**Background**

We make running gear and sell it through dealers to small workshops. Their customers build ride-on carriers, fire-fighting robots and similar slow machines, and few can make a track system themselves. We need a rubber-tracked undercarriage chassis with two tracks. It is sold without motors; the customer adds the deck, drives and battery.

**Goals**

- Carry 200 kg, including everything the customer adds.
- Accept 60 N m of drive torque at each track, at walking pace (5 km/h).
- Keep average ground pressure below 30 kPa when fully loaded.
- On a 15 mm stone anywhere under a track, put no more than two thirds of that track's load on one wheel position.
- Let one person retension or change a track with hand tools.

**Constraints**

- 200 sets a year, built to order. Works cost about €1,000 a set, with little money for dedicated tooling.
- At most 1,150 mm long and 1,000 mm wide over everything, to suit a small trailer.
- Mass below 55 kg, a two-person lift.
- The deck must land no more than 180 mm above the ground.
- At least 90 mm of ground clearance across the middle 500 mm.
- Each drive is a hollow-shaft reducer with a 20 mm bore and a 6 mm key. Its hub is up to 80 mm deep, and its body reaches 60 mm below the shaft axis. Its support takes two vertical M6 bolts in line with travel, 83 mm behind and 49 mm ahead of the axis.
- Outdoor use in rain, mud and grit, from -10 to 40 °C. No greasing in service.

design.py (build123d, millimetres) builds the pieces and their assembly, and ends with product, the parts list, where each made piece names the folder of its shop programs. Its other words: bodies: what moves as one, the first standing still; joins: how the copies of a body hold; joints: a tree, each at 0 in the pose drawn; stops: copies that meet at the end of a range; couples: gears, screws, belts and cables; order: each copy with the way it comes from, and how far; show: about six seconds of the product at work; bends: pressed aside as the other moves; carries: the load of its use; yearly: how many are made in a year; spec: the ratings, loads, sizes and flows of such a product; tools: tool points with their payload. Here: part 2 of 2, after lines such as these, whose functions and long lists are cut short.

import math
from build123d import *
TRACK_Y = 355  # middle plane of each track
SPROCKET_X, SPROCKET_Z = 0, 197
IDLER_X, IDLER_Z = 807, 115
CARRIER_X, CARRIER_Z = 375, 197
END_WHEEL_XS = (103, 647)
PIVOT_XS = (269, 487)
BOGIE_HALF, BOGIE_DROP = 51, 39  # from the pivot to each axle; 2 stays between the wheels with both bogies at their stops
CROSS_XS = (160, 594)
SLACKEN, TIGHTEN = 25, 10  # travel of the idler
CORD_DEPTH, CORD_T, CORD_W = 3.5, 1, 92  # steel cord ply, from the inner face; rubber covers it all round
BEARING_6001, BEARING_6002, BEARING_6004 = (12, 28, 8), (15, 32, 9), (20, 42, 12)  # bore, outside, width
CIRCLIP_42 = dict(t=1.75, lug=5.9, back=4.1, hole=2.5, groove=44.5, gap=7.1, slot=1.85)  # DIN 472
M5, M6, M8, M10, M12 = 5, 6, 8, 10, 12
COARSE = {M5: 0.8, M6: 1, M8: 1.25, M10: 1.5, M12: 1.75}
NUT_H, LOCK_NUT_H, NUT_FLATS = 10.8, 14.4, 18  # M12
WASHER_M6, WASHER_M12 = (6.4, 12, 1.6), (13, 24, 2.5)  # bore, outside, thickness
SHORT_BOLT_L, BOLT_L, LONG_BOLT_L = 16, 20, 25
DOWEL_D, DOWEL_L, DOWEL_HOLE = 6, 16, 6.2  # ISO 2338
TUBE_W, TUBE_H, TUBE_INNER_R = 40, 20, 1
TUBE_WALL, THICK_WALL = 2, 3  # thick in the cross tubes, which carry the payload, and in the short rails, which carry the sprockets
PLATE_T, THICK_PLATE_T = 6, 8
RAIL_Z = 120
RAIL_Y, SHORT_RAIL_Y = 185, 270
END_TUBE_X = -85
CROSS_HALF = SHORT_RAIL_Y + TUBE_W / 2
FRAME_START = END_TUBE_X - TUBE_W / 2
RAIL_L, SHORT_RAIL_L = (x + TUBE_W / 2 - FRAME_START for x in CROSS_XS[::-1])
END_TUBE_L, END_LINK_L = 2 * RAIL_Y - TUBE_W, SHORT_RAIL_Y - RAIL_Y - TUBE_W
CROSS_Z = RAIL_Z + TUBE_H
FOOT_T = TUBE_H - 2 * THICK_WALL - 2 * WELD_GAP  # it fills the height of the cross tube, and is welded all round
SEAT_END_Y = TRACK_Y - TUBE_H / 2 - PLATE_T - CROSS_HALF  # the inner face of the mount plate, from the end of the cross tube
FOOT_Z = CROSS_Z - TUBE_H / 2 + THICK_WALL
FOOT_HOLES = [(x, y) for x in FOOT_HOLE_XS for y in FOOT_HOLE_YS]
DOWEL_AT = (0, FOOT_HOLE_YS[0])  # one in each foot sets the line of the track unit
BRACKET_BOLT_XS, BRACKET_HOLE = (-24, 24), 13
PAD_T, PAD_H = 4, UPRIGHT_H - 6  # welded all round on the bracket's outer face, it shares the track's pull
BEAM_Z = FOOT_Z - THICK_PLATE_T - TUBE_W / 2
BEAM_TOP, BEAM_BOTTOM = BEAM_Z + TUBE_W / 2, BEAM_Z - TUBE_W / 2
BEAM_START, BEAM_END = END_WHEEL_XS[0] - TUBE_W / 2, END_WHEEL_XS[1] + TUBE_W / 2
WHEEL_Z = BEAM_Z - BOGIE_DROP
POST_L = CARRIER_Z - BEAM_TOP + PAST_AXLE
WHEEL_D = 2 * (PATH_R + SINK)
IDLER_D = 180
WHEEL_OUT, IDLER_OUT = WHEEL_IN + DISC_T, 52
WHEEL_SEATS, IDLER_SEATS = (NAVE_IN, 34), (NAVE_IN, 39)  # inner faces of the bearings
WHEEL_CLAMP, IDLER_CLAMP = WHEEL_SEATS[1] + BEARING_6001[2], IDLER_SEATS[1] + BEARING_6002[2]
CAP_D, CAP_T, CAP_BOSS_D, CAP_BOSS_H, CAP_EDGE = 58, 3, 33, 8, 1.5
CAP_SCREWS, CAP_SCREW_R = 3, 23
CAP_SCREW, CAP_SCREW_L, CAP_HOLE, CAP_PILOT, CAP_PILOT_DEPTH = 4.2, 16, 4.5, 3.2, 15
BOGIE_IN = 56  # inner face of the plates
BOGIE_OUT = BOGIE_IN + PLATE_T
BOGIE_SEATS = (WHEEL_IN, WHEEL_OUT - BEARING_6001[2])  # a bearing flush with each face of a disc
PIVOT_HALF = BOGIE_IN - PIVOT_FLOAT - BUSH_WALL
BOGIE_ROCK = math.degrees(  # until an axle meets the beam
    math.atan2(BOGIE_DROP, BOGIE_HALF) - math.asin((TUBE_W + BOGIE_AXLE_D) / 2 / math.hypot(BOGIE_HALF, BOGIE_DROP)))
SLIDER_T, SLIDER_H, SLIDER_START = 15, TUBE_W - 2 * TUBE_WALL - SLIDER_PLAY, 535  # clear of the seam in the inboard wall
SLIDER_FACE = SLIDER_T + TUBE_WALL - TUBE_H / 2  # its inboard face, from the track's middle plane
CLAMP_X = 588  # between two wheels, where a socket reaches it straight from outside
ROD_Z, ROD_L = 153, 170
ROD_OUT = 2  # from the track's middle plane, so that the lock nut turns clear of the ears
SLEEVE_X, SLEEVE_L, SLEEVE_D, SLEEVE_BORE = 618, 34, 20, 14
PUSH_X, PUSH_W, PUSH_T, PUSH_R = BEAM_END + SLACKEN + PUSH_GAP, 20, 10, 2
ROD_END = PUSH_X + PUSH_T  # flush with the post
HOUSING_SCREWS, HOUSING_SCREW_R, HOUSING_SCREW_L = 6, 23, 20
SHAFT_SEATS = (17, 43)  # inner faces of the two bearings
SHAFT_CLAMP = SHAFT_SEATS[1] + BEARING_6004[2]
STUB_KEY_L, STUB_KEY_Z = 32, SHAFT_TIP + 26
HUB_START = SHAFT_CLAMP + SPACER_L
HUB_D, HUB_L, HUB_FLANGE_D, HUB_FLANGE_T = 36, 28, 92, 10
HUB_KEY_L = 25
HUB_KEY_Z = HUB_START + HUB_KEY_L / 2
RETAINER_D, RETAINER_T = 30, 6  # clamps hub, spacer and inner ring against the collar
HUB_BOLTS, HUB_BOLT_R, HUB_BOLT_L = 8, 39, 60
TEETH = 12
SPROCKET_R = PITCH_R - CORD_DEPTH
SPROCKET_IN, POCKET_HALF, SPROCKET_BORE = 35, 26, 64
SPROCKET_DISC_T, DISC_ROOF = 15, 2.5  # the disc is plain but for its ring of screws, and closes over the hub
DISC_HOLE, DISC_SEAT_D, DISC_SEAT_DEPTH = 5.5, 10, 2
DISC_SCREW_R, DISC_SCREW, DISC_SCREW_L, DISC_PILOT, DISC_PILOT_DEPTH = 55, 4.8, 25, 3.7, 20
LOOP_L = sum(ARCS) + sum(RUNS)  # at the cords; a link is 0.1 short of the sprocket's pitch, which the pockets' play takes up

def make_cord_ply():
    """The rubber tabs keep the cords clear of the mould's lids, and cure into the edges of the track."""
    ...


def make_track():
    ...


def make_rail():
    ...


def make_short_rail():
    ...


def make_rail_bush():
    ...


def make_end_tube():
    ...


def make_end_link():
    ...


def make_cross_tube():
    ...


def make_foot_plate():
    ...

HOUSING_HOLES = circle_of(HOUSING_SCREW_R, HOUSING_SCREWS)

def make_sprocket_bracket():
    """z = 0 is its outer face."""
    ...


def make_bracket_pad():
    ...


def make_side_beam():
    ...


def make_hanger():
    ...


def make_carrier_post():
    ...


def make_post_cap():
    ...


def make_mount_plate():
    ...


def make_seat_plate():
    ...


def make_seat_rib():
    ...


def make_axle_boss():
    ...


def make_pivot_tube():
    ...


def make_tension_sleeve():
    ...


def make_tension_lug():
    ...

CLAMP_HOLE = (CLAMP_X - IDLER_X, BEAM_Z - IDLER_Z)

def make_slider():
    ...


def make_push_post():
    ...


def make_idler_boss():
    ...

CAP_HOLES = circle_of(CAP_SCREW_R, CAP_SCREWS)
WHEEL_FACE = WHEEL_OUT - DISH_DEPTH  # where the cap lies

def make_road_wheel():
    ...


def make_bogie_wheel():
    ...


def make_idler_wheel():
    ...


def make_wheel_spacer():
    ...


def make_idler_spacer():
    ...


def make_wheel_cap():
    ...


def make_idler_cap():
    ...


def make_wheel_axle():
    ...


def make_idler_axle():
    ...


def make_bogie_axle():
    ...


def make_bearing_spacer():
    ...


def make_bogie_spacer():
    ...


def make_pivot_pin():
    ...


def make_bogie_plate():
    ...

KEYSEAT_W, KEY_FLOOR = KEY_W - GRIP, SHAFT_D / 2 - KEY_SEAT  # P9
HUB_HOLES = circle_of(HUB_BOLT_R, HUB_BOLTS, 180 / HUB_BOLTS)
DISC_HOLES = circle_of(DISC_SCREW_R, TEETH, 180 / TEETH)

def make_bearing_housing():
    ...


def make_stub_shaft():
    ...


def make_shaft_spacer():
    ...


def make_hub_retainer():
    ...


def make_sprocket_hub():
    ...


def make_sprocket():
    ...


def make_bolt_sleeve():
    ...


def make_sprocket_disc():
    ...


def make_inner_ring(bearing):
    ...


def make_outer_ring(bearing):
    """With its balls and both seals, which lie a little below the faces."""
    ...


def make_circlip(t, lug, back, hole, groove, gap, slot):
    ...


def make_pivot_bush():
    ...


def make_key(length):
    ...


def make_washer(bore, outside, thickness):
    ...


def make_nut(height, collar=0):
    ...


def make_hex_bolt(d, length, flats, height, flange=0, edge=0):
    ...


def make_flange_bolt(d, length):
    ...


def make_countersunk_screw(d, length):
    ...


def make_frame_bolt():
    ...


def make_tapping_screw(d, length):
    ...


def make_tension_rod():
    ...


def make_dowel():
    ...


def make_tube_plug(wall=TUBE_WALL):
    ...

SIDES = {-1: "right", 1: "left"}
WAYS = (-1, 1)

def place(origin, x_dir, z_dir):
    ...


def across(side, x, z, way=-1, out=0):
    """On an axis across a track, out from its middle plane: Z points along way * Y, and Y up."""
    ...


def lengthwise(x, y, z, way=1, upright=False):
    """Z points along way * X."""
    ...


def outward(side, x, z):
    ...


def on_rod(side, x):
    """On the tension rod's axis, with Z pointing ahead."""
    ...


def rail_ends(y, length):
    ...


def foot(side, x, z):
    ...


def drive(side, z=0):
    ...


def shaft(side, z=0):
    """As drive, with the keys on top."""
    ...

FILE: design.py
def sprocket(side, z=0):
    return across(side, SPROCKET_X, SPROCKET_Z, side, z)


FLIP = Rot(180, 0, 0)
FEET = [(side, x) for side in SIDES for x in CROSS_XS]
BRACKET_BOLTS = [(SPROCKET_X + x, side * SHORT_RAIL_Y) for side in SIDES for x in BRACKET_BOLT_XS]
BOGIES = [(side, x, BEAM_Z) for side in SIDES for x in PIVOT_XS]
ROAD_AXLES = [(side, x, z) for side in SIDES for x, z in (*[(x, WHEEL_Z) for x in END_WHEEL_XS], (CARRIER_X, CARRIER_Z))]
BOGIE_AXLES = [(side, x + way * BOGIE_HALF, WHEEL_Z) for side, x, _ in BOGIES for way in WAYS]
IDLER_AXLES = [(side, IDLER_X, IDLER_Z) for side in SIDES]
ROAD_DISCS, BOGIE_DISCS, IDLER_DISCS, PIVOT_ENDS = ([(*a, way) for a in axes for way in WAYS] for axes in (ROAD_AXLES, BOGIE_AXLES, IDLER_AXLES, BOGIES))
PLUGS = rail_ends(RAIL_Y, RAIL_L) + [lengthwise(BEAM_START, side * TRACK_Y, BEAM_Z, -1, True) for side in SIDES]
CAP_CLOCK = Rot(0, 0, 100)


def copies(piece, places):
    return [at * piece for at in places]


def at_discs(discs, out=0):
    return [across(*disc, out) for disc in discs]


def at_seats(discs, seats):
    return [across(*disc, seat) for disc in discs for seat in seats]


def round_each(places, holes, turn=Location()):
    return [at * Pos(*hole) * turn for at in places for hole in holes]


def clocked(places):
    return [at * CAP_CLOCK for at in places]


if __name__ == "__main__":
    small_seats = at_seats(ROAD_DISCS, WHEEL_SEATS) + at_seats(BOGIE_DISCS, BOGIE_SEATS)
    idler_seats = at_seats(IDLER_DISCS, IDLER_SEATS)
    shaft_seats = [drive(side, z) for side in SIDES for z in SHAFT_SEATS]
    wheel_caps, idler_caps = clocked(at_discs(ROAD_DISCS, WHEEL_FACE)), clocked(at_discs(IDLER_DISCS, IDLER_OUT))
    tracks = [across(side, 0, 0) for side in SIDES]
    key_seat = place((KEY_FLOOR, 0, 0), (0, 0, 1), (1, 0, 0))
    assembly = Compound(children=[
        *copies(make_rail(), [Pos(FRAME_START, side * RAIL_Y, RAIL_Z) for side in SIDES]),  # Rail
        *copies(make_short_rail(), [Pos(FRAME_START, side * SHORT_RAIL_Y, RAIL_Z) for side in SIDES]),  # Short rail
        *copies(make_rail_bush(), [Pos(x, y, RAIL_Z - TUBE_H / 2) for x, y in BRACKET_BOLTS]),  # Rail bush
        Pos(END_TUBE_X, -END_TUBE_L / 2, RAIL_Z) * Rot(0, 0, 90) * make_end_tube(),  # End tube-1
        *copies(make_end_link(), [Pos(END_TUBE_X, side * (RAIL_Y + TUBE_W / 2), RAIL_Z) * Rot(0, 0, side * 90) for side in SIDES]),  # End link
        *copies(make_cross_tube(), [Pos(x, -CROSS_HALF, CROSS_Z) * Rot(0, 0, 90) for x in CROSS_XS]),  # Cross tube
        *copies(make_foot_plate(), [foot(*f, FOOT_Z) for f in FEET]),  # Foot plate
        *copies(make_sprocket_bracket(), [drive(side, -PAD_T) * Rot(0, 180, 0) for side in SIDES]),  # Sprocket bracket
        *copies(make_bracket_pad(), [drive(side, -PAD_T) for side in SIDES]),  # Bracket pad
        *copies(make_flange_bolt(M8, BOLT_L), [Pos(x, y, RAIL_Z + TUBE_H / 2 + PLATE_T) for x, y in BRACKET_BOLTS]),  # Bracket bolt
        *copies(make_tube_plug(), PLUGS),  # Tube plug
        *copies(make_tube_plug(THICK_WALL), rail_ends(SHORT_RAIL_Y, SHORT_RAIL_L)),  # Short rail plug
        *copies(make_frame_bolt(), round_each([foot(*f, FOOT_Z + FOOT_T) for f in FEET], FOOT_HOLES)),  # Frame bolt
        *copies(make_side_beam(), [place((BEAM_START, side * TRACK_Y, BEAM_Z), (1, 0, 0), (0, side, 0)) for side in SIDES]),  # Side beam
        *copies(make_mount_plate(), [across(side, x, BEAM_TOP, -side, TUBE_H / 2) for side, x in FEET]),  # Mount plate
        *copies(make_seat_plate(), [foot(*f, BEAM_TOP) for f in FEET]),  # Seat plate
        *copies(make_seat_rib(), [foot(*f, BEAM_TOP) * place((PLATE_T / 2, SEAT_END_Y, 0), (0, -1, 0), (-1, 0, 0)) for f in FEET]),  # Seat rib
        *copies(make_dowel(), [foot(*f, BEAM_TOP) * Pos(*DOWEL_AT) for f in FEET]),  # Seat dowel
        *copies(make_hanger(), [across(side, x, BEAM_BOTTOM) * Rot(0, 0, -90) for side in SIDES for x in END_WHEEL_XS]),  # Hanger
        *copies(make_carrier_post(), [across(side, CARRIER_X, BEAM_TOP, -side) * Rot(0, 0, 90) for side in SIDES]),  # Carrier post
        *copies(make_post_cap(), [Pos(CARRIER_X, side * TRACK_Y, BEAM_TOP + POST_L) for side in SIDES]),  # Post cap
        *copies(make_axle_boss(), [outward(*a) for a in ROAD_AXLES]),  # Axle boss
        *copies(make_pivot_tube(), [outward(*b) for b in BOGIES]),  # Pivot tube
        *copies(make_pivot_bush(), at_discs(PIVOT_ENDS, PIVOT_HALF)),  # Pivot bush
        *copies(make_tension_lug(), [across(side, SLEEVE_X + SLEEVE_L / 2, BEAM_TOP, side, ROD_OUT - THICK_PLATE_T / 2) for side in SIDES]),  # Tension lug
        *copies(make_tension_sleeve(), [on_rod(side, SLEEVE_X) for side in SIDES]),  # Tension sleeve
        *copies(make_slider(), [across(side, IDLER_X, IDLER_Z, out=side * (SLIDER_FACE - SLIDER_T / 2) - SLIDER_T / 2) for side in SIDES]),  # Slider
        *copies(make_flange_bolt(M10, SHORT_BOLT_L), [across(side, CLAMP_X, BEAM_Z, side, TUBE_H / 2) for side in SIDES]),  # Clamp bolt
        *copies(make_push_post(), [on_rod(side, PUSH_X) for side in SIDES]),  # Push post
        *copies(make_idler_boss(), [outward(*a) for a in IDLER_AXLES]),  # Idler boss
        *copies(make_tension_rod(), [on_rod(side, ROD_END) for side in SIDES]),  # Tension rod
        *copies(make_nut(NUT_H), [on_rod(side, x) for side in SIDES for x in (SLEEVE_X + SLEEVE_L, SLEEVE_X - NUT_H)]),  # Tension nut
        *copies(make_road_wheel(), clocked(at_discs(ROAD_DISCS))),  # Road wheel
        *copies(make_bogie_wheel(), at_discs(BOGIE_DISCS)),  # Bogie wheel
        *copies(make_idler_wheel(), clocked(at_discs(IDLER_DISCS))),  # Idler wheel
        *copies(make_inner_ring(BEARING_6001), small_seats),  # Wheel bearing inner
        *copies(make_outer_ring(BEARING_6001), small_seats),  # Wheel bearing outer
        *copies(make_inner_ring(BEARING_6002), idler_seats),  # Idler bearing inner
        *copies(make_outer_ring(BEARING_6002), idler_seats),  # Idler bearing outer
        *copies(make_bearing_spacer(), at_discs(BOGIE_DISCS)),  # Bearing spacer
        *copies(make_wheel_spacer(), at_discs(ROAD_DISCS)),  # Wheel spacer
        *copies(make_idler_spacer(), at_discs(IDLER_DISCS)),  # Idler spacer
        *copies(make_wheel_cap(), wheel_caps),  # Wheel cap
        *copies(make_idler_cap(), idler_caps),  # Idler cap
        *copies(make_tapping_screw(CAP_SCREW, CAP_SCREW_L), round_each(wheel_caps + idler_caps, CAP_HOLES, Pos(0, 0, CAP_T))),  # Cap screw
        *copies(make_wheel_axle(), [outward(*a) for a in ROAD_AXLES]),  # Wheel axle
        *copies(make_bogie_axle(), [across(*a) for a in BOGIE_AXLES]),  # Bogie axle
        *copies(make_idler_axle(), [outward(*a) for a in IDLER_AXLES]),  # Idler axle
        *copies(make_flange_bolt(M8, SHORT_BOLT_L), at_discs(ROAD_DISCS, WHEEL_CLAMP) + at_discs(BOGIE_DISCS, BOGIE_OUT)),  # Axle bolt
        *copies(make_flange_bolt(M10, BOLT_L), at_discs(IDLER_DISCS, IDLER_CLAMP)),  # Idler bolt
        *copies(make_bogie_spacer(), at_discs(BOGIE_DISCS)),  # Bogie spacer
        *copies(make_bogie_plate(), at_discs(PIVOT_ENDS, BOGIE_IN)),  # Bogie plate
        *copies(make_pivot_pin(), [across(*b) for b in BOGIES]),  # Pivot pin
        *copies(make_washer(*WASHER_M12), at_discs(PIVOT_ENDS, BOGIE_OUT)),  # Pivot washer
        *copies(make_nut(NUT_H, LOCK_NUT_H - NUT_H), at_discs(PIVOT_ENDS, BOGIE_OUT + WASHER_M12[2])),  # Pivot nut
        *copies(make_bearing_housing(), [drive(side) for side in SIDES]),  # Bearing housing
        *copies(make_countersunk_screw(M5, HOUSING_SCREW_L), round_each([drive(side, -PAD_T - PLATE_T) for side in SIDES], HOUSING_HOLES, FLIP)),  # Housing screw
        *copies(make_inner_ring(BEARING_6004), shaft_seats),  # Shaft bearing inner
        *copies(make_outer_ring(BEARING_6004), shaft_seats),  # Shaft bearing outer
        *copies(make_circlip(**CIRCLIP_42), [drive(side, SHAFT_CLAMP) for side in SIDES]),  # Housing circlip
        *copies(make_stub_shaft(), [shaft(side) for side in SIDES]),  # Stub shaft
        *copies(make_key(STUB_KEY_L), [shaft(side, STUB_KEY_Z) * key_seat for side in SIDES]),  # Stub key
        *copies(make_key(HUB_KEY_L), [shaft(side, HUB_KEY_Z) * key_seat for side in SIDES]),  # Hub key
        *copies(make_shaft_spacer(), [shaft(side, SHAFT_CLAMP) for side in SIDES]),  # Shaft spacer
        *copies(make_sprocket_hub(), [shaft(side, HUB_START) for side in SIDES]),  # Sprocket hub
        *copies(make_hub_retainer(), [shaft(side, HUB_START + HUB_L) for side in SIDES]),  # Hub retainer
        *copies(make_countersunk_screw(M6, BOLT_L), [shaft(side, HUB_START + HUB_L + RETAINER_T) for side in SIDES]),  # Hub screw
        *copies(make_sprocket(), [sprocket(side) for side in SIDES]),  # Sprocket
        *copies(make_bolt_sleeve(), round_each([sprocket(side) for side in SIDES], HUB_HOLES)),  # Bolt sleeve
        *copies(make_washer(*WASHER_M6), round_each([sprocket(side, -SPROCKET_IN) for side in SIDES], HUB_HOLES, FLIP)),  # Sprocket washer
        *copies(make_hex_bolt(M6, HUB_BOLT_L, 10, 4), round_each([sprocket(side, -SPROCKET_IN - WASHER_M6[2]) for side in SIDES], HUB_HOLES, FLIP)),  # Sprocket bolt
        *copies(make_sprocket_disc(), [sprocket(side, POCKET_HALF) for side in SIDES]),  # Sprocket disc
        *copies(make_tapping_screw(DISC_SCREW, DISC_SCREW_L), round_each([sprocket(side, POCKET_HALF + SPROCKET_DISC_T - DISC_SEAT_DEPTH) for side in SIDES], DISC_HOLES)),  # Disc screw
        *copies(make_cord_ply(), tracks),  # Cord ply
        *copies(make_track(), tracks),  # Track
    ])


# ================================================================ product
def named(piece, n, each=None):
    """The n-th copy of a piece, counted from 0; with each, the n-th set of so many copies."""
    return f"{piece}-{n + 1}" if each is None else [f"{piece}-{n * each + k + 1}" for k in range(each)]


def made(material, finish, *names):
    return {name: {"folder": name.lower().replace(" ", "_"), "material": material, "finish": finish} for name in names}


def bought(name, material, finish, grams, **more):
    return {"bought": name, "material": material, "finish": finish, "grams": grams, **more}


def flange_bolt(d, length, finish, grams, locking=", with locking patch"):
    plating = "zinc plated" if finish == "zinc steel" else "black zinc"
    return bought(f"hex flange bolt M{d} x {length}, class 8.8, {plating}, DIN 6921{locking}", "steel, class 8.8", finish, grams,
                  threads=[{"male": True, "d": d, "pitch": COARSE[d], "from": [0, 0, -2 * COARSE[d]], "to": [0, 0, -length]}])


def put(pieces, way=None, travel=0):
    step = {"put": [pieces] if isinstance(pieces, str) else pieces}
    return {**step, "from": list(way), "travel": travel} if way else step


def group(name, steps, way=None, travel=0):
    return [{"group": name, "steps": steps}, put("@" + name, way, travel)]


def sideways(way):
    return (0, way, 0)


ABOVE, BELOW, AHEAD, BEHIND = (0, 0, 1), (0, 0, -1), (1, 0, 0), (-1, 0, 0)

pieces = {
    **made("structural steel S355", "black paint", "Rail", "Short rail", "End tube", "End link", "Cross tube", "Side beam", "Hanger", "Carrier post",
           "Foot plate", "Seat plate", "Seat rib", "Bracket pad", "Tension lug", "Slider", "Push post", "Bogie plate", "Axle boss", "Idler boss",
           "Mount plate", "Rail bush"),
    **made("structural steel S355", "zinc steel", "Bolt sleeve"),
    **made("mild steel S235", "black paint", "Post cap", "Pivot tube", "Tension sleeve", "Sprocket bracket"),
    **made("HDPE", "black plastic", "Road wheel", "Bogie wheel", "Idler wheel", "Sprocket", "Sprocket disc"),  # UHMW polyethylene
    **made("aluminium 6061-T6", "black paint", "Wheel cap", "Idler cap"),
    **made("steel C45", "zinc steel", "Wheel axle", "Bogie axle", "Idler axle", "Pivot pin"),
    **made("steel C45", "bright steel", "Stub shaft"),
    **made("free-cutting steel 11SMnPb30", "black paint", "Bearing housing"),
    **made("free-cutting steel 11SMnPb30", "blackened steel", "Sprocket hub", "Hub retainer", "Bogie spacer"),
    **made("free-cutting steel 11SMnPb30", "zinc steel", "Shaft spacer", "Bearing spacer", "Wheel spacer", "Idler spacer"),
    **made("rubber NR", "black rubber", "Track"),
    **{f"{use} bearing {ring}": {"bought": f"BEARING {size}"}  # all are 2RS, sealed and greased for life
       for use, size in (("Wheel", 6001), ("Idler", 6002), ("Shaft", 6004)) for ring in ("inner", "outer")},
    "Cord ply": bought(f"rubberised steel cord ply {CORD_W} x {CORD_T}, endless, {LOOP_L:.0f} long", "steel cord", "black rubber", 450, flexible=True),
    "Housing circlip": bought("bore circlip DIN 472 42 x 1.75, groove 44.5 x 1.85", "spring steel", "blackened spring steel", 5.4),
    "Pivot bush": bought("flanged composite bush 16 x 18 x 17, flange 24", "mild steel strip with sintered bronze and PTFE lining", "tin-plated steel", 8.3),
    "Stub key": bought("parallel key DIN6885 A 6 x 6 x 32, steel C45", "steel C45", "bright steel", 8.7),
    "Hub key": bought("parallel key DIN6885 A 6 x 6 x 25, steel C45", "steel C45", "bright steel", 6.7),
    "Seat dowel": {"bought": f"ISO2338 {DOWEL_D}x{DOWEL_L}", "finish": "bright steel"},
    "Tube plug": bought("tube end plug or cap, plug for tube 40 x 20 x 1-2", "polyethylene", "black plastic", 5.2),
    "Short rail plug": bought("ribbed end plug for tube 40 x 20, wall 2.5 to 3", "polyethylene", "black plastic", 5),
    "Frame bolt": {"bought": f"ISO4762 M8x{LONG_BOLT_L}", "finish": "blackened steel"},  # 23 N m, set with thread-locking compound
    "Bracket bolt": flange_bolt(M8, BOLT_L, "dark steel", 17.1),  # 23 N m
    "Clamp bolt": flange_bolt(M10, SHORT_BOLT_L, "blackened steel", 25.6, locking=""),  # 48 N m, before the tension rod's lock nut
    "Axle bolt": flange_bolt(M8, SHORT_BOLT_L, "blackened steel", 15.9),  # 15 N m
    "Idler bolt": flange_bolt(M10, BOLT_L, "blackened steel", 27.6),  # 22 N m
    "Hub screw": {"bought": f"ISO10642 M6x{BOLT_L}", "finish": "blackened steel"},  # 10 N m, set with thread-locking compound
    "Housing screw": {"bought": f"ISO10642 M5x{HOUSING_SCREW_L}", "finish": "blackened steel"},  # set with thread-locking compound
    "Tension rod": {"bought": f"ROD M12x{ROD_L}", "material": "steel, class 8.8", "finish": "blackened steel"},
    "Tension nut": {"bought": "ISO4032 M12", "finish": "dark steel"},
    "Pivot nut": {"bought": "ISO7040 M12", "finish": "zinc steel"},  # 25 N m
    "Pivot washer": {"bought": "ISO7089 M12", "finish": "zinc steel"},
    "Sprocket bolt": {"bought": f"ISO4017 M6x{HUB_BOLT_L}", "finish": "zinc steel"},  # 5 N m, set with thread-locking compound
    "Sprocket washer": {"bought": "ISO7089 M6", "finish": "zinc steel"},
    "Cap screw": {"bought": f"TAPPING {CAP_SCREW}x{CAP_SCREW_L}", "finish": "zinc steel"},
    "Disc screw": {"bought": f"TAPPING {DISC_SCREW}x{DISC_SCREW_L}", "finish": "zinc steel"},
}
pieces["Push post"]["threads"] = [{"male": False, "d": M12, "pitch": COARSE[M12], "from": [0, 0, 0], "to": [0, 0, PUSH_T]}]
pieces["Slider"]["threads"] = [{"male": False, "d": M10, "pitch": COARSE[M10], "from": [*CLAMP_HOLE, 0], "to": [*CLAMP_HOLE, SLIDER_T]}]
bodies, joins, joints, stops, couples, bends = {"frame": []}, [], [], [], [], []


def hinge(name, on, side, x, z, **more):
    joints.append({"name": name, "type": "hinge", "on": on, "moves": name, "at": [x, side * TRACK_Y, z], "axis": [0, 1, 0], **more})


def welded(piece, to, way, travel):
    """The step that adds a piece to a weldment; all seams are MIG fillets."""
    joins.extend([piece, other, "weld"] for other in to)
    return put(piece, way, travel)


def disc(name, on, wheel, kind, seats, spot, spacer, lid=()):
    """A free disc, turned by the track; seats: the numbers of its two bearings. Gives the steps that build it and slide it on its axle."""
    side, x, z, way = spot
    s = list(SIDES).index(side)
    inners, outers = ([named(f"{kind} bearing {ring}", n) for n in seats] for ring in ("inner", "outer"))
    name = f"{SIDES[side]} {name} {'outer' if way == side else 'inner'}"
    bodies[name] = [wheel, *outers, *lid]
    bodies[on] += [*inners, spacer]
    hinge(name, on, side, x, z)
    joins.extend([outer, wheel, "press"] for outer in outers)
    couples.append({"follows": name, "drive": f"{SIDES[side]} sprocket", "between": [wheel, named("Sprocket", s)], "belt": named("Track", s),
                    "ratio": 2 * SPROCKET_R / (IDLER_D if kind == "Idler" else WHEEL_D)})
    return group(name, [put(wheel), put([inners[0], outers[0]], sideways(-way), 20), put(spacer, sideways(way), 35),
                        put([inners[1], outers[1]], sideways(way), 20)], sideways(way), 45)


CAPPED = {"Wheel": ("Road wheel", "Axle boss", "Axle bolt", 0), "Idler": ("Idler wheel", "Idler boss", "Idler bolt", len(ROAD_DISCS))}


def capped_pair(name, on, kind, n, spots):
    """Two capped discs on the n-th fixed axle of their kind. Both bolts are tightened before the caps go on."""
    wheel, boss, bolt_name, screws = CAPPED[kind]
    axle_copy = named(f"{kind} axle", n)
    steps, bolting, closing = [put(axle_copy, sideways(spots[2 * n][0]), 70)], [], []
    bodies[on].append(axle_copy)
    joins.append([axle_copy, named(boss, n), "press"])
    for k in (2 * n, 2 * n + 1):
        out, bolt, lid, three = sideways(spots[k][3]), named(bolt_name, k), named(f"{kind} cap", k), named("Cap screw", screws + k, CAP_SCREWS)
        bodies[on].append(bolt)
        steps += disc(name, on, named(wheel, k), kind, [2 * k, 2 * k + 1], spots[k], named(f"{kind} spacer", k), [lid, *three])
        bolting.append(put(bolt, out, 30))
        closing += [put(lid, out, 20), put(three, out, 20)]
    return steps + bolting + closing


def bogie(b, end):
    side, x, z = BOGIES[b]
    name, beam, pin = f"{SIDES[side]} {end} bogie", named("Side beam", b // 2), named("Pivot pin", b)
    bodies[name] = [pin, *[c for piece in ("Bogie axle", "Bogie plate", "Pivot washer", "Pivot nut") for c in named(piece, b, 2)], *named("Bogie spacer", b, 4)]
    hinge(name, "frame", side, x, z, range=[-BOGIE_ROCK, BOGIE_ROCK])
    stops.extend({"joint": name, "at": -way * BOGIE_ROCK, "between": [named("Bogie axle", 2 * b + k), beam]} for k, way in enumerate(WAYS))
    axles, bolts = [], {way: [] for way in WAYS}
    for a, which in ((2 * b, "rear"), (2 * b + 1, "front")):
        steps = [put(named("Bogie axle", a))]
        for k in (2 * a, 2 * a + 1):
            way, wheel = BOGIE_DISCS[k][3], named("Bogie wheel", k)
            seats = [2 * (len(ROAD_DISCS) + k) + n for n in range(2)]
            steps += disc(f"{end} bogie {which} wheel", name, wheel, "Wheel", seats, BOGIE_DISCS[k], named("Bearing spacer", k))
            steps.append(put(named("Bogie spacer", k), sideways(way), 25))
            bolts[way].append(named("Axle bolt", len(ROAD_DISCS) + k))
            bends.append([named("Cord ply", b // 2), wheel])
        axles += group(f"{name} {which} axle", steps, sideways(1), 15)
    bodies[name] += bolts[-1] + bolts[1]
    ends = {way: [put(named(piece, 2 * b + k), sideways(way), 30) for piece in ("Bogie plate", "Pivot washer", "Pivot nut")] for k, way in enumerate(WAYS)}
    return [put(pin, sideways(side), 140), *ends[side],
            *[s if "group" in s else {"put": s["put"], "path": [[0, -side * 6, 0], [0, -side * 6, -110]]} for s in axles],
            put(bolts[side], sideways(side), 25), *ends[-side], put(bolts[-side], sideways(-side), 25)]


CLAMP_EASED = 180  # degrees


def tensioner(s, side):
    hand = SIDES[side]
    beam, slider, bolt, post, boss, rod = (named(piece, s) for piece in ("Side beam", "Slider", "Clamp bolt", "Push post", "Idler boss", "Tension rod"))
    adjusting, locking = named("Tension nut", s, 2)
    slide, nut, lock, clamp = (f"{hand} {name}" for name in ("tension", "adjusting nut", "lock nut", "clamp"))
    at, lead = [SLEEVE_X, side * (TRACK_Y + ROD_OUT), ROD_Z], COARSE[M12] / 360
    bodies.update({slide: [slider, post, boss, rod], nut: [adjusting], lock: [locking], clamp: [bolt]})
    backed_off = {clamp: CLAMP_EASED, nut: SLACKEN / lead, lock: TIGHTEN / lead}
    joints.append({"name": slide, "type": "slide", "on": "frame", "moves": slide, "at": [BEAM_END, side * TRACK_Y, BEAM_Z], "axis": AHEAD,
                   "range": [-SLACKEN, TIGHTEN], "after": backed_off, "holds_by": [bolt, beam]})
    to_post, to_tip = (PUSH_X - SLEEVE_X - SLEEVE_L - NUT_H) / lead, (SLEEVE_X - ROD_END + ROD_L) / lead
    screw = {"type": "screw", "on": slide, "at": at, "pitch": COARSE[M12]}
    joints.extend([{"name": nut, "moves": nut, "axis": AHEAD, "range": [0, to_post], **screw},
                   {"name": lock, "moves": lock, "axis": BEHIND, "range": [0, to_tip], "comes_out": True, **screw}])
    stops.append({"joint": nut, "at": to_post, "between": [adjusting, post]})
    stops.extend({"joint": slide, "at": end, "between": [bolt, beam]} for end in (-SLACKEN, TIGHTEN))
    joints.append({"name": clamp, "type": "screw", "on": slide, "moves": clamp, "at": [CLAMP_X, side * TRACK_Y, BEAM_Z], "axis": sideways(side),
                   "pitch": COARSE[M10], "range": [0, (SHORT_BOLT_L - TUBE_WALL) / COARSE[M10] * 360], "comes_out": True})
    bends.extend([named("Cord ply", s), wheel] for wheel in named("Idler wheel", s, 2))
    joins.append([rod, post, "glue"])  # high-strength anaerobic adhesive in the thread
    return [*group(f"{hand} slider", [put(slider), welded(boss, [slider], sideways(-side), 30), welded(post, [slider], ABOVE, 20)], AHEAD, 155),
            put(bolt, sideways(side), 25), put(adjusting, ABOVE, 30), put(locking, ABOVE, 30), put(rod, AHEAD, 200),
            *capped_pair("idler", slide, "Idler", s, IDLER_DISCS)]

def side_unit(s, side):
    hand, beam, post, lug = SIDES[side], named("Side beam", s), named("Carrier post", s), named("Tension lug", s)
    hangers, tubes, plug = named("Hanger", s, 2), named("Pivot tube", s, 2), named("Tube plug", 4 + s)
    mounts, seats, dowels = (named(piece, s, 2) for piece in ("Mount plate", "Seat plate", "Seat dowel"))
    steps = group(f"{hand} side frame", [
        put(beam), *[welded(t, [beam], sideways(-side), 80) for t in tubes], *[welded(h, [beam], BELOW, 20) for h in hangers], welded(post, [beam], ABOVE, 20),
        *[welded(boss, [holder], sideways(-side), 30) for boss, holder in zip(named("Axle boss", s, 3), [*hangers, post])],
        welded(named("Post cap", s), [post], ABOVE, 10), welded(lug, [beam], ABOVE, 20), welded(named("Tension sleeve", s), [lug], ABOVE, 20),
        *[welded(mount, [beam], sideways(-side), 20) for mount in mounts],
        *[welded(seat, [mount], sideways(-side), 20) for seat, mount in zip(seats, mounts)],
        *[welded(rib, [mount, seat], BELOW, 45) for rib, mount, seat in zip(named("Seat rib", s, 2), mounts, seats)]])
    steps += [put(plug, BEHIND, 20), put(dowels, ABOVE, 20)]
    joins.extend([[plug, beam, "press"], *[[dowel, seat, "press"] for dowel, seat in zip(dowels, seats)]])
    for k in range(4 * s, 4 * s + 4):
        joins.append([named("Pivot bush", k), named("Pivot tube", k // 2), "press"])
        steps.append(put(named("Pivot bush", k), sideways(PIVOT_ENDS[k][3]), 20))
    steps += tensioner(s, side) + bogie(2 * s, "rear") + bogie(2 * s + 1, "front")
    for k, name in enumerate(("rear wheel", "front wheel", "carrier")):
        steps += capped_pair(name, "frame", "Wheel", 3 * s + k, ROAD_DISCS)
    drop = DOWEL_L - THICK_PLATE_T + 2  # the unit comes in from the side, and is lifted until its dowels enter the feet
    return [{"group": f"{hand} track unit", "steps": steps}, {"put": [f"@{hand} track unit"], "path": [[0, 0, -drop], [0, side * 200, -drop]]},
            put(named("Frame bolt", s, 8), ABOVE, 30)]


def drive_unit(s, side):
    hand, out, inward = SIDES[side], sideways(side), sideways(-side)
    housing, clip, stub, spacer = (named(piece, s) for piece in ("Bearing housing", "Housing circlip", "Stub shaft", "Shaft spacer"))
    hub, wheel, cover, retainer = (named(piece, s) for piece in ("Sprocket hub", "Sprocket", "Sprocket disc", "Hub retainer"))
    screw, hub_key, stub_key = (named(piece, s) for piece in ("Hub screw", "Hub key", "Stub key"))
    inners, outers = named("Shaft bearing inner", s, 2), named("Shaft bearing outer", s, 2)
    bolts, washers, screws = named("Sprocket bolt", s, HUB_BOLTS), named("Sprocket washer", s, HUB_BOLTS), named("Disc screw", s, TEETH)
    sleeves = named("Bolt sleeve", s, HUB_BOLTS)
    bodies[f"{hand} sprocket"] = [stub, hub, wheel, cover, spacer, retainer, screw, hub_key, stub_key, *inners, *sleeves, *bolts, *washers, *screws]
    hinge(f"{hand} sprocket", "frame", side, SPROCKET_X, SPROCKET_Z)
    joins.extend([*[[part, stub, "press"] for part in (*inners, hub_key, stub_key)], [clip, housing, "snap"]])
    bracket = named("Sprocket bracket", s)
    return [*group(f"{hand} bracket", [put(bracket), welded(named("Bracket pad", s), [bracket], out, 20)], ABOVE, 20),
            put(named("Bracket bolt", s, 2), ABOVE, 25),
            *group(f"{hand} bearing unit", [put(housing), *group(f"{hand} shaft", [
                put(stub), put([inners[0], outers[0]], inward, 170), put([inners[1], outers[1]], out, 55),
                put(spacer, out, 45), put(hub_key, ABOVE, 10)], out, 210), put(clip, out, 45)], out, 150),
            put(named("Housing screw", s, HOUSING_SCREWS), inward, 160), put(stub_key, ABOVE, 10),
            *group(f"{hand} drive wheel", [put(wheel), put(hub, out, 30), put(sleeves, inward, 55), put(washers, inward, 10),
                                           put(bolts, inward, 65)], out, 80),
            put(retainer, out, 10), put(screw, out, 25)]


def centre_frame():
    rails, shorts, crosses = named("Rail", 0, 2), named("Short rail", 0, 2), named("Cross tube", 0, 2)
    steps = [put("End tube-1")]
    for s, side in enumerate(SIDES):
        link = named("End link", s)
        steps += [welded(rails[s], ["End tube-1"], sideways(side), 20), welded(link, [rails[s]], sideways(side), 20),
                  welded(shorts[s], [link], sideways(side), 20), *[welded(bush, [shorts[s]], BELOW, 30) for bush in named("Rail bush", s, 2)]]
    steps += [welded(crosses[0], rails + shorts, ABOVE, 20), welded(crosses[1], rails, ABOVE, 20)]
    steps += [welded(named("Foot plate", k), [crosses[k % 2]], sideways(side), 40) for k, (side, _) in enumerate(FEET)]
    steps = group("centre frame", steps)
    for plugs, tubes in ((named("Tube plug", 0, 4), rails), (named("Short rail plug", 0, 4), shorts)):
        joins.extend([plug, tubes[k // 2], "press"] for k, plug in enumerate(plugs))
        steps += [put(plugs[::2], BEHIND, 20), put(plugs[1::2], AHEAD, 20)]
    return steps


order = centre_frame()
for s, side in enumerate(SIDES):
    order += drive_unit(s, side) + side_unit(s, side)
# A track comes from its mould with the ply in it, and goes on in one piece while the idler is drawn back: its lugs slide into the
# sprocket's open pockets and pass over the other wheels. The sprocket's disc then shuts them in
for s, side in enumerate(SIDES):
    joins.append([named("Track", s), named("Cord ply", s), "overmould"])
    order += [{"put": [named(piece, s)], "in_place": "wound"} for piece in ("Cord ply", "Track")]
    order += [put(named("Sprocket disc", s), sideways(side), 30), put(named("Disc screw", s, TEETH), sideways(side), 30)]


def both(joint, right, left=None):
    return {f"right {joint}": right, f"left {joint}": right if left is None else left}


show = [{"move": move, "seconds": seconds, "steady": True} for seconds, move in (
    (1.5, both("sprocket", 360)),
    (0.8, {**both("sprocket", 540), **both("front bogie", -BOGIE_ROCK)}),
    (0.8, {**both("sprocket", 720), **both("front bogie", BOGIE_ROCK), **both("rear bogie", -BOGIE_ROCK)}),
    (0.8, {**both("sprocket", 900), **both("front bogie", 0), **both("rear bogie", BOGIE_ROCK)}),
    (1.3, {**both("sprocket", 540, 1260), **both("rear bogie", 0)}),
    (0.3, both("clamp", CLAMP_EASED)),
    (1, {**both("adjusting nut", 360 * SLACKEN / COARSE[M12]), **both("tension", -SLACKEN)}))]

product = {
    "name": "Rubber-track undercarriage, 200 kg, unpowered",
    "yearly": 200,
    "pieces": pieces,
    "bodies": bodies,
    "joins": joins,
    "joints": joints,  # the idler goes forward only as a track wears longer
    "stops": stops,
    "couples": couples,
    "bends": bends,
    "order": order,
    "tools": [{"on": "Cross tube-1", "at": [sum(CROSS_XS) / 2, 0, CROSS_Z + TUBE_H / 2], "payload_kg": 200}],
    "carries": [{"on": ["Cross tube-1", "Cross tube-2"], "newtons": 1960}],
    # It is sold without motors, cables or boards: the buyer drives each stub shaft, with 60 N m at most. A turn is 480 of travel.
    "show": show,
    "spec": {"size": [1020, None, None], "grams": 46500,  # 810 wide over the tracks, 870 over the pivot nuts
             "loads": [{"joint": f"{hand} sprocket", "newton_metres": 60} for hand in SIDES.values()]},
}
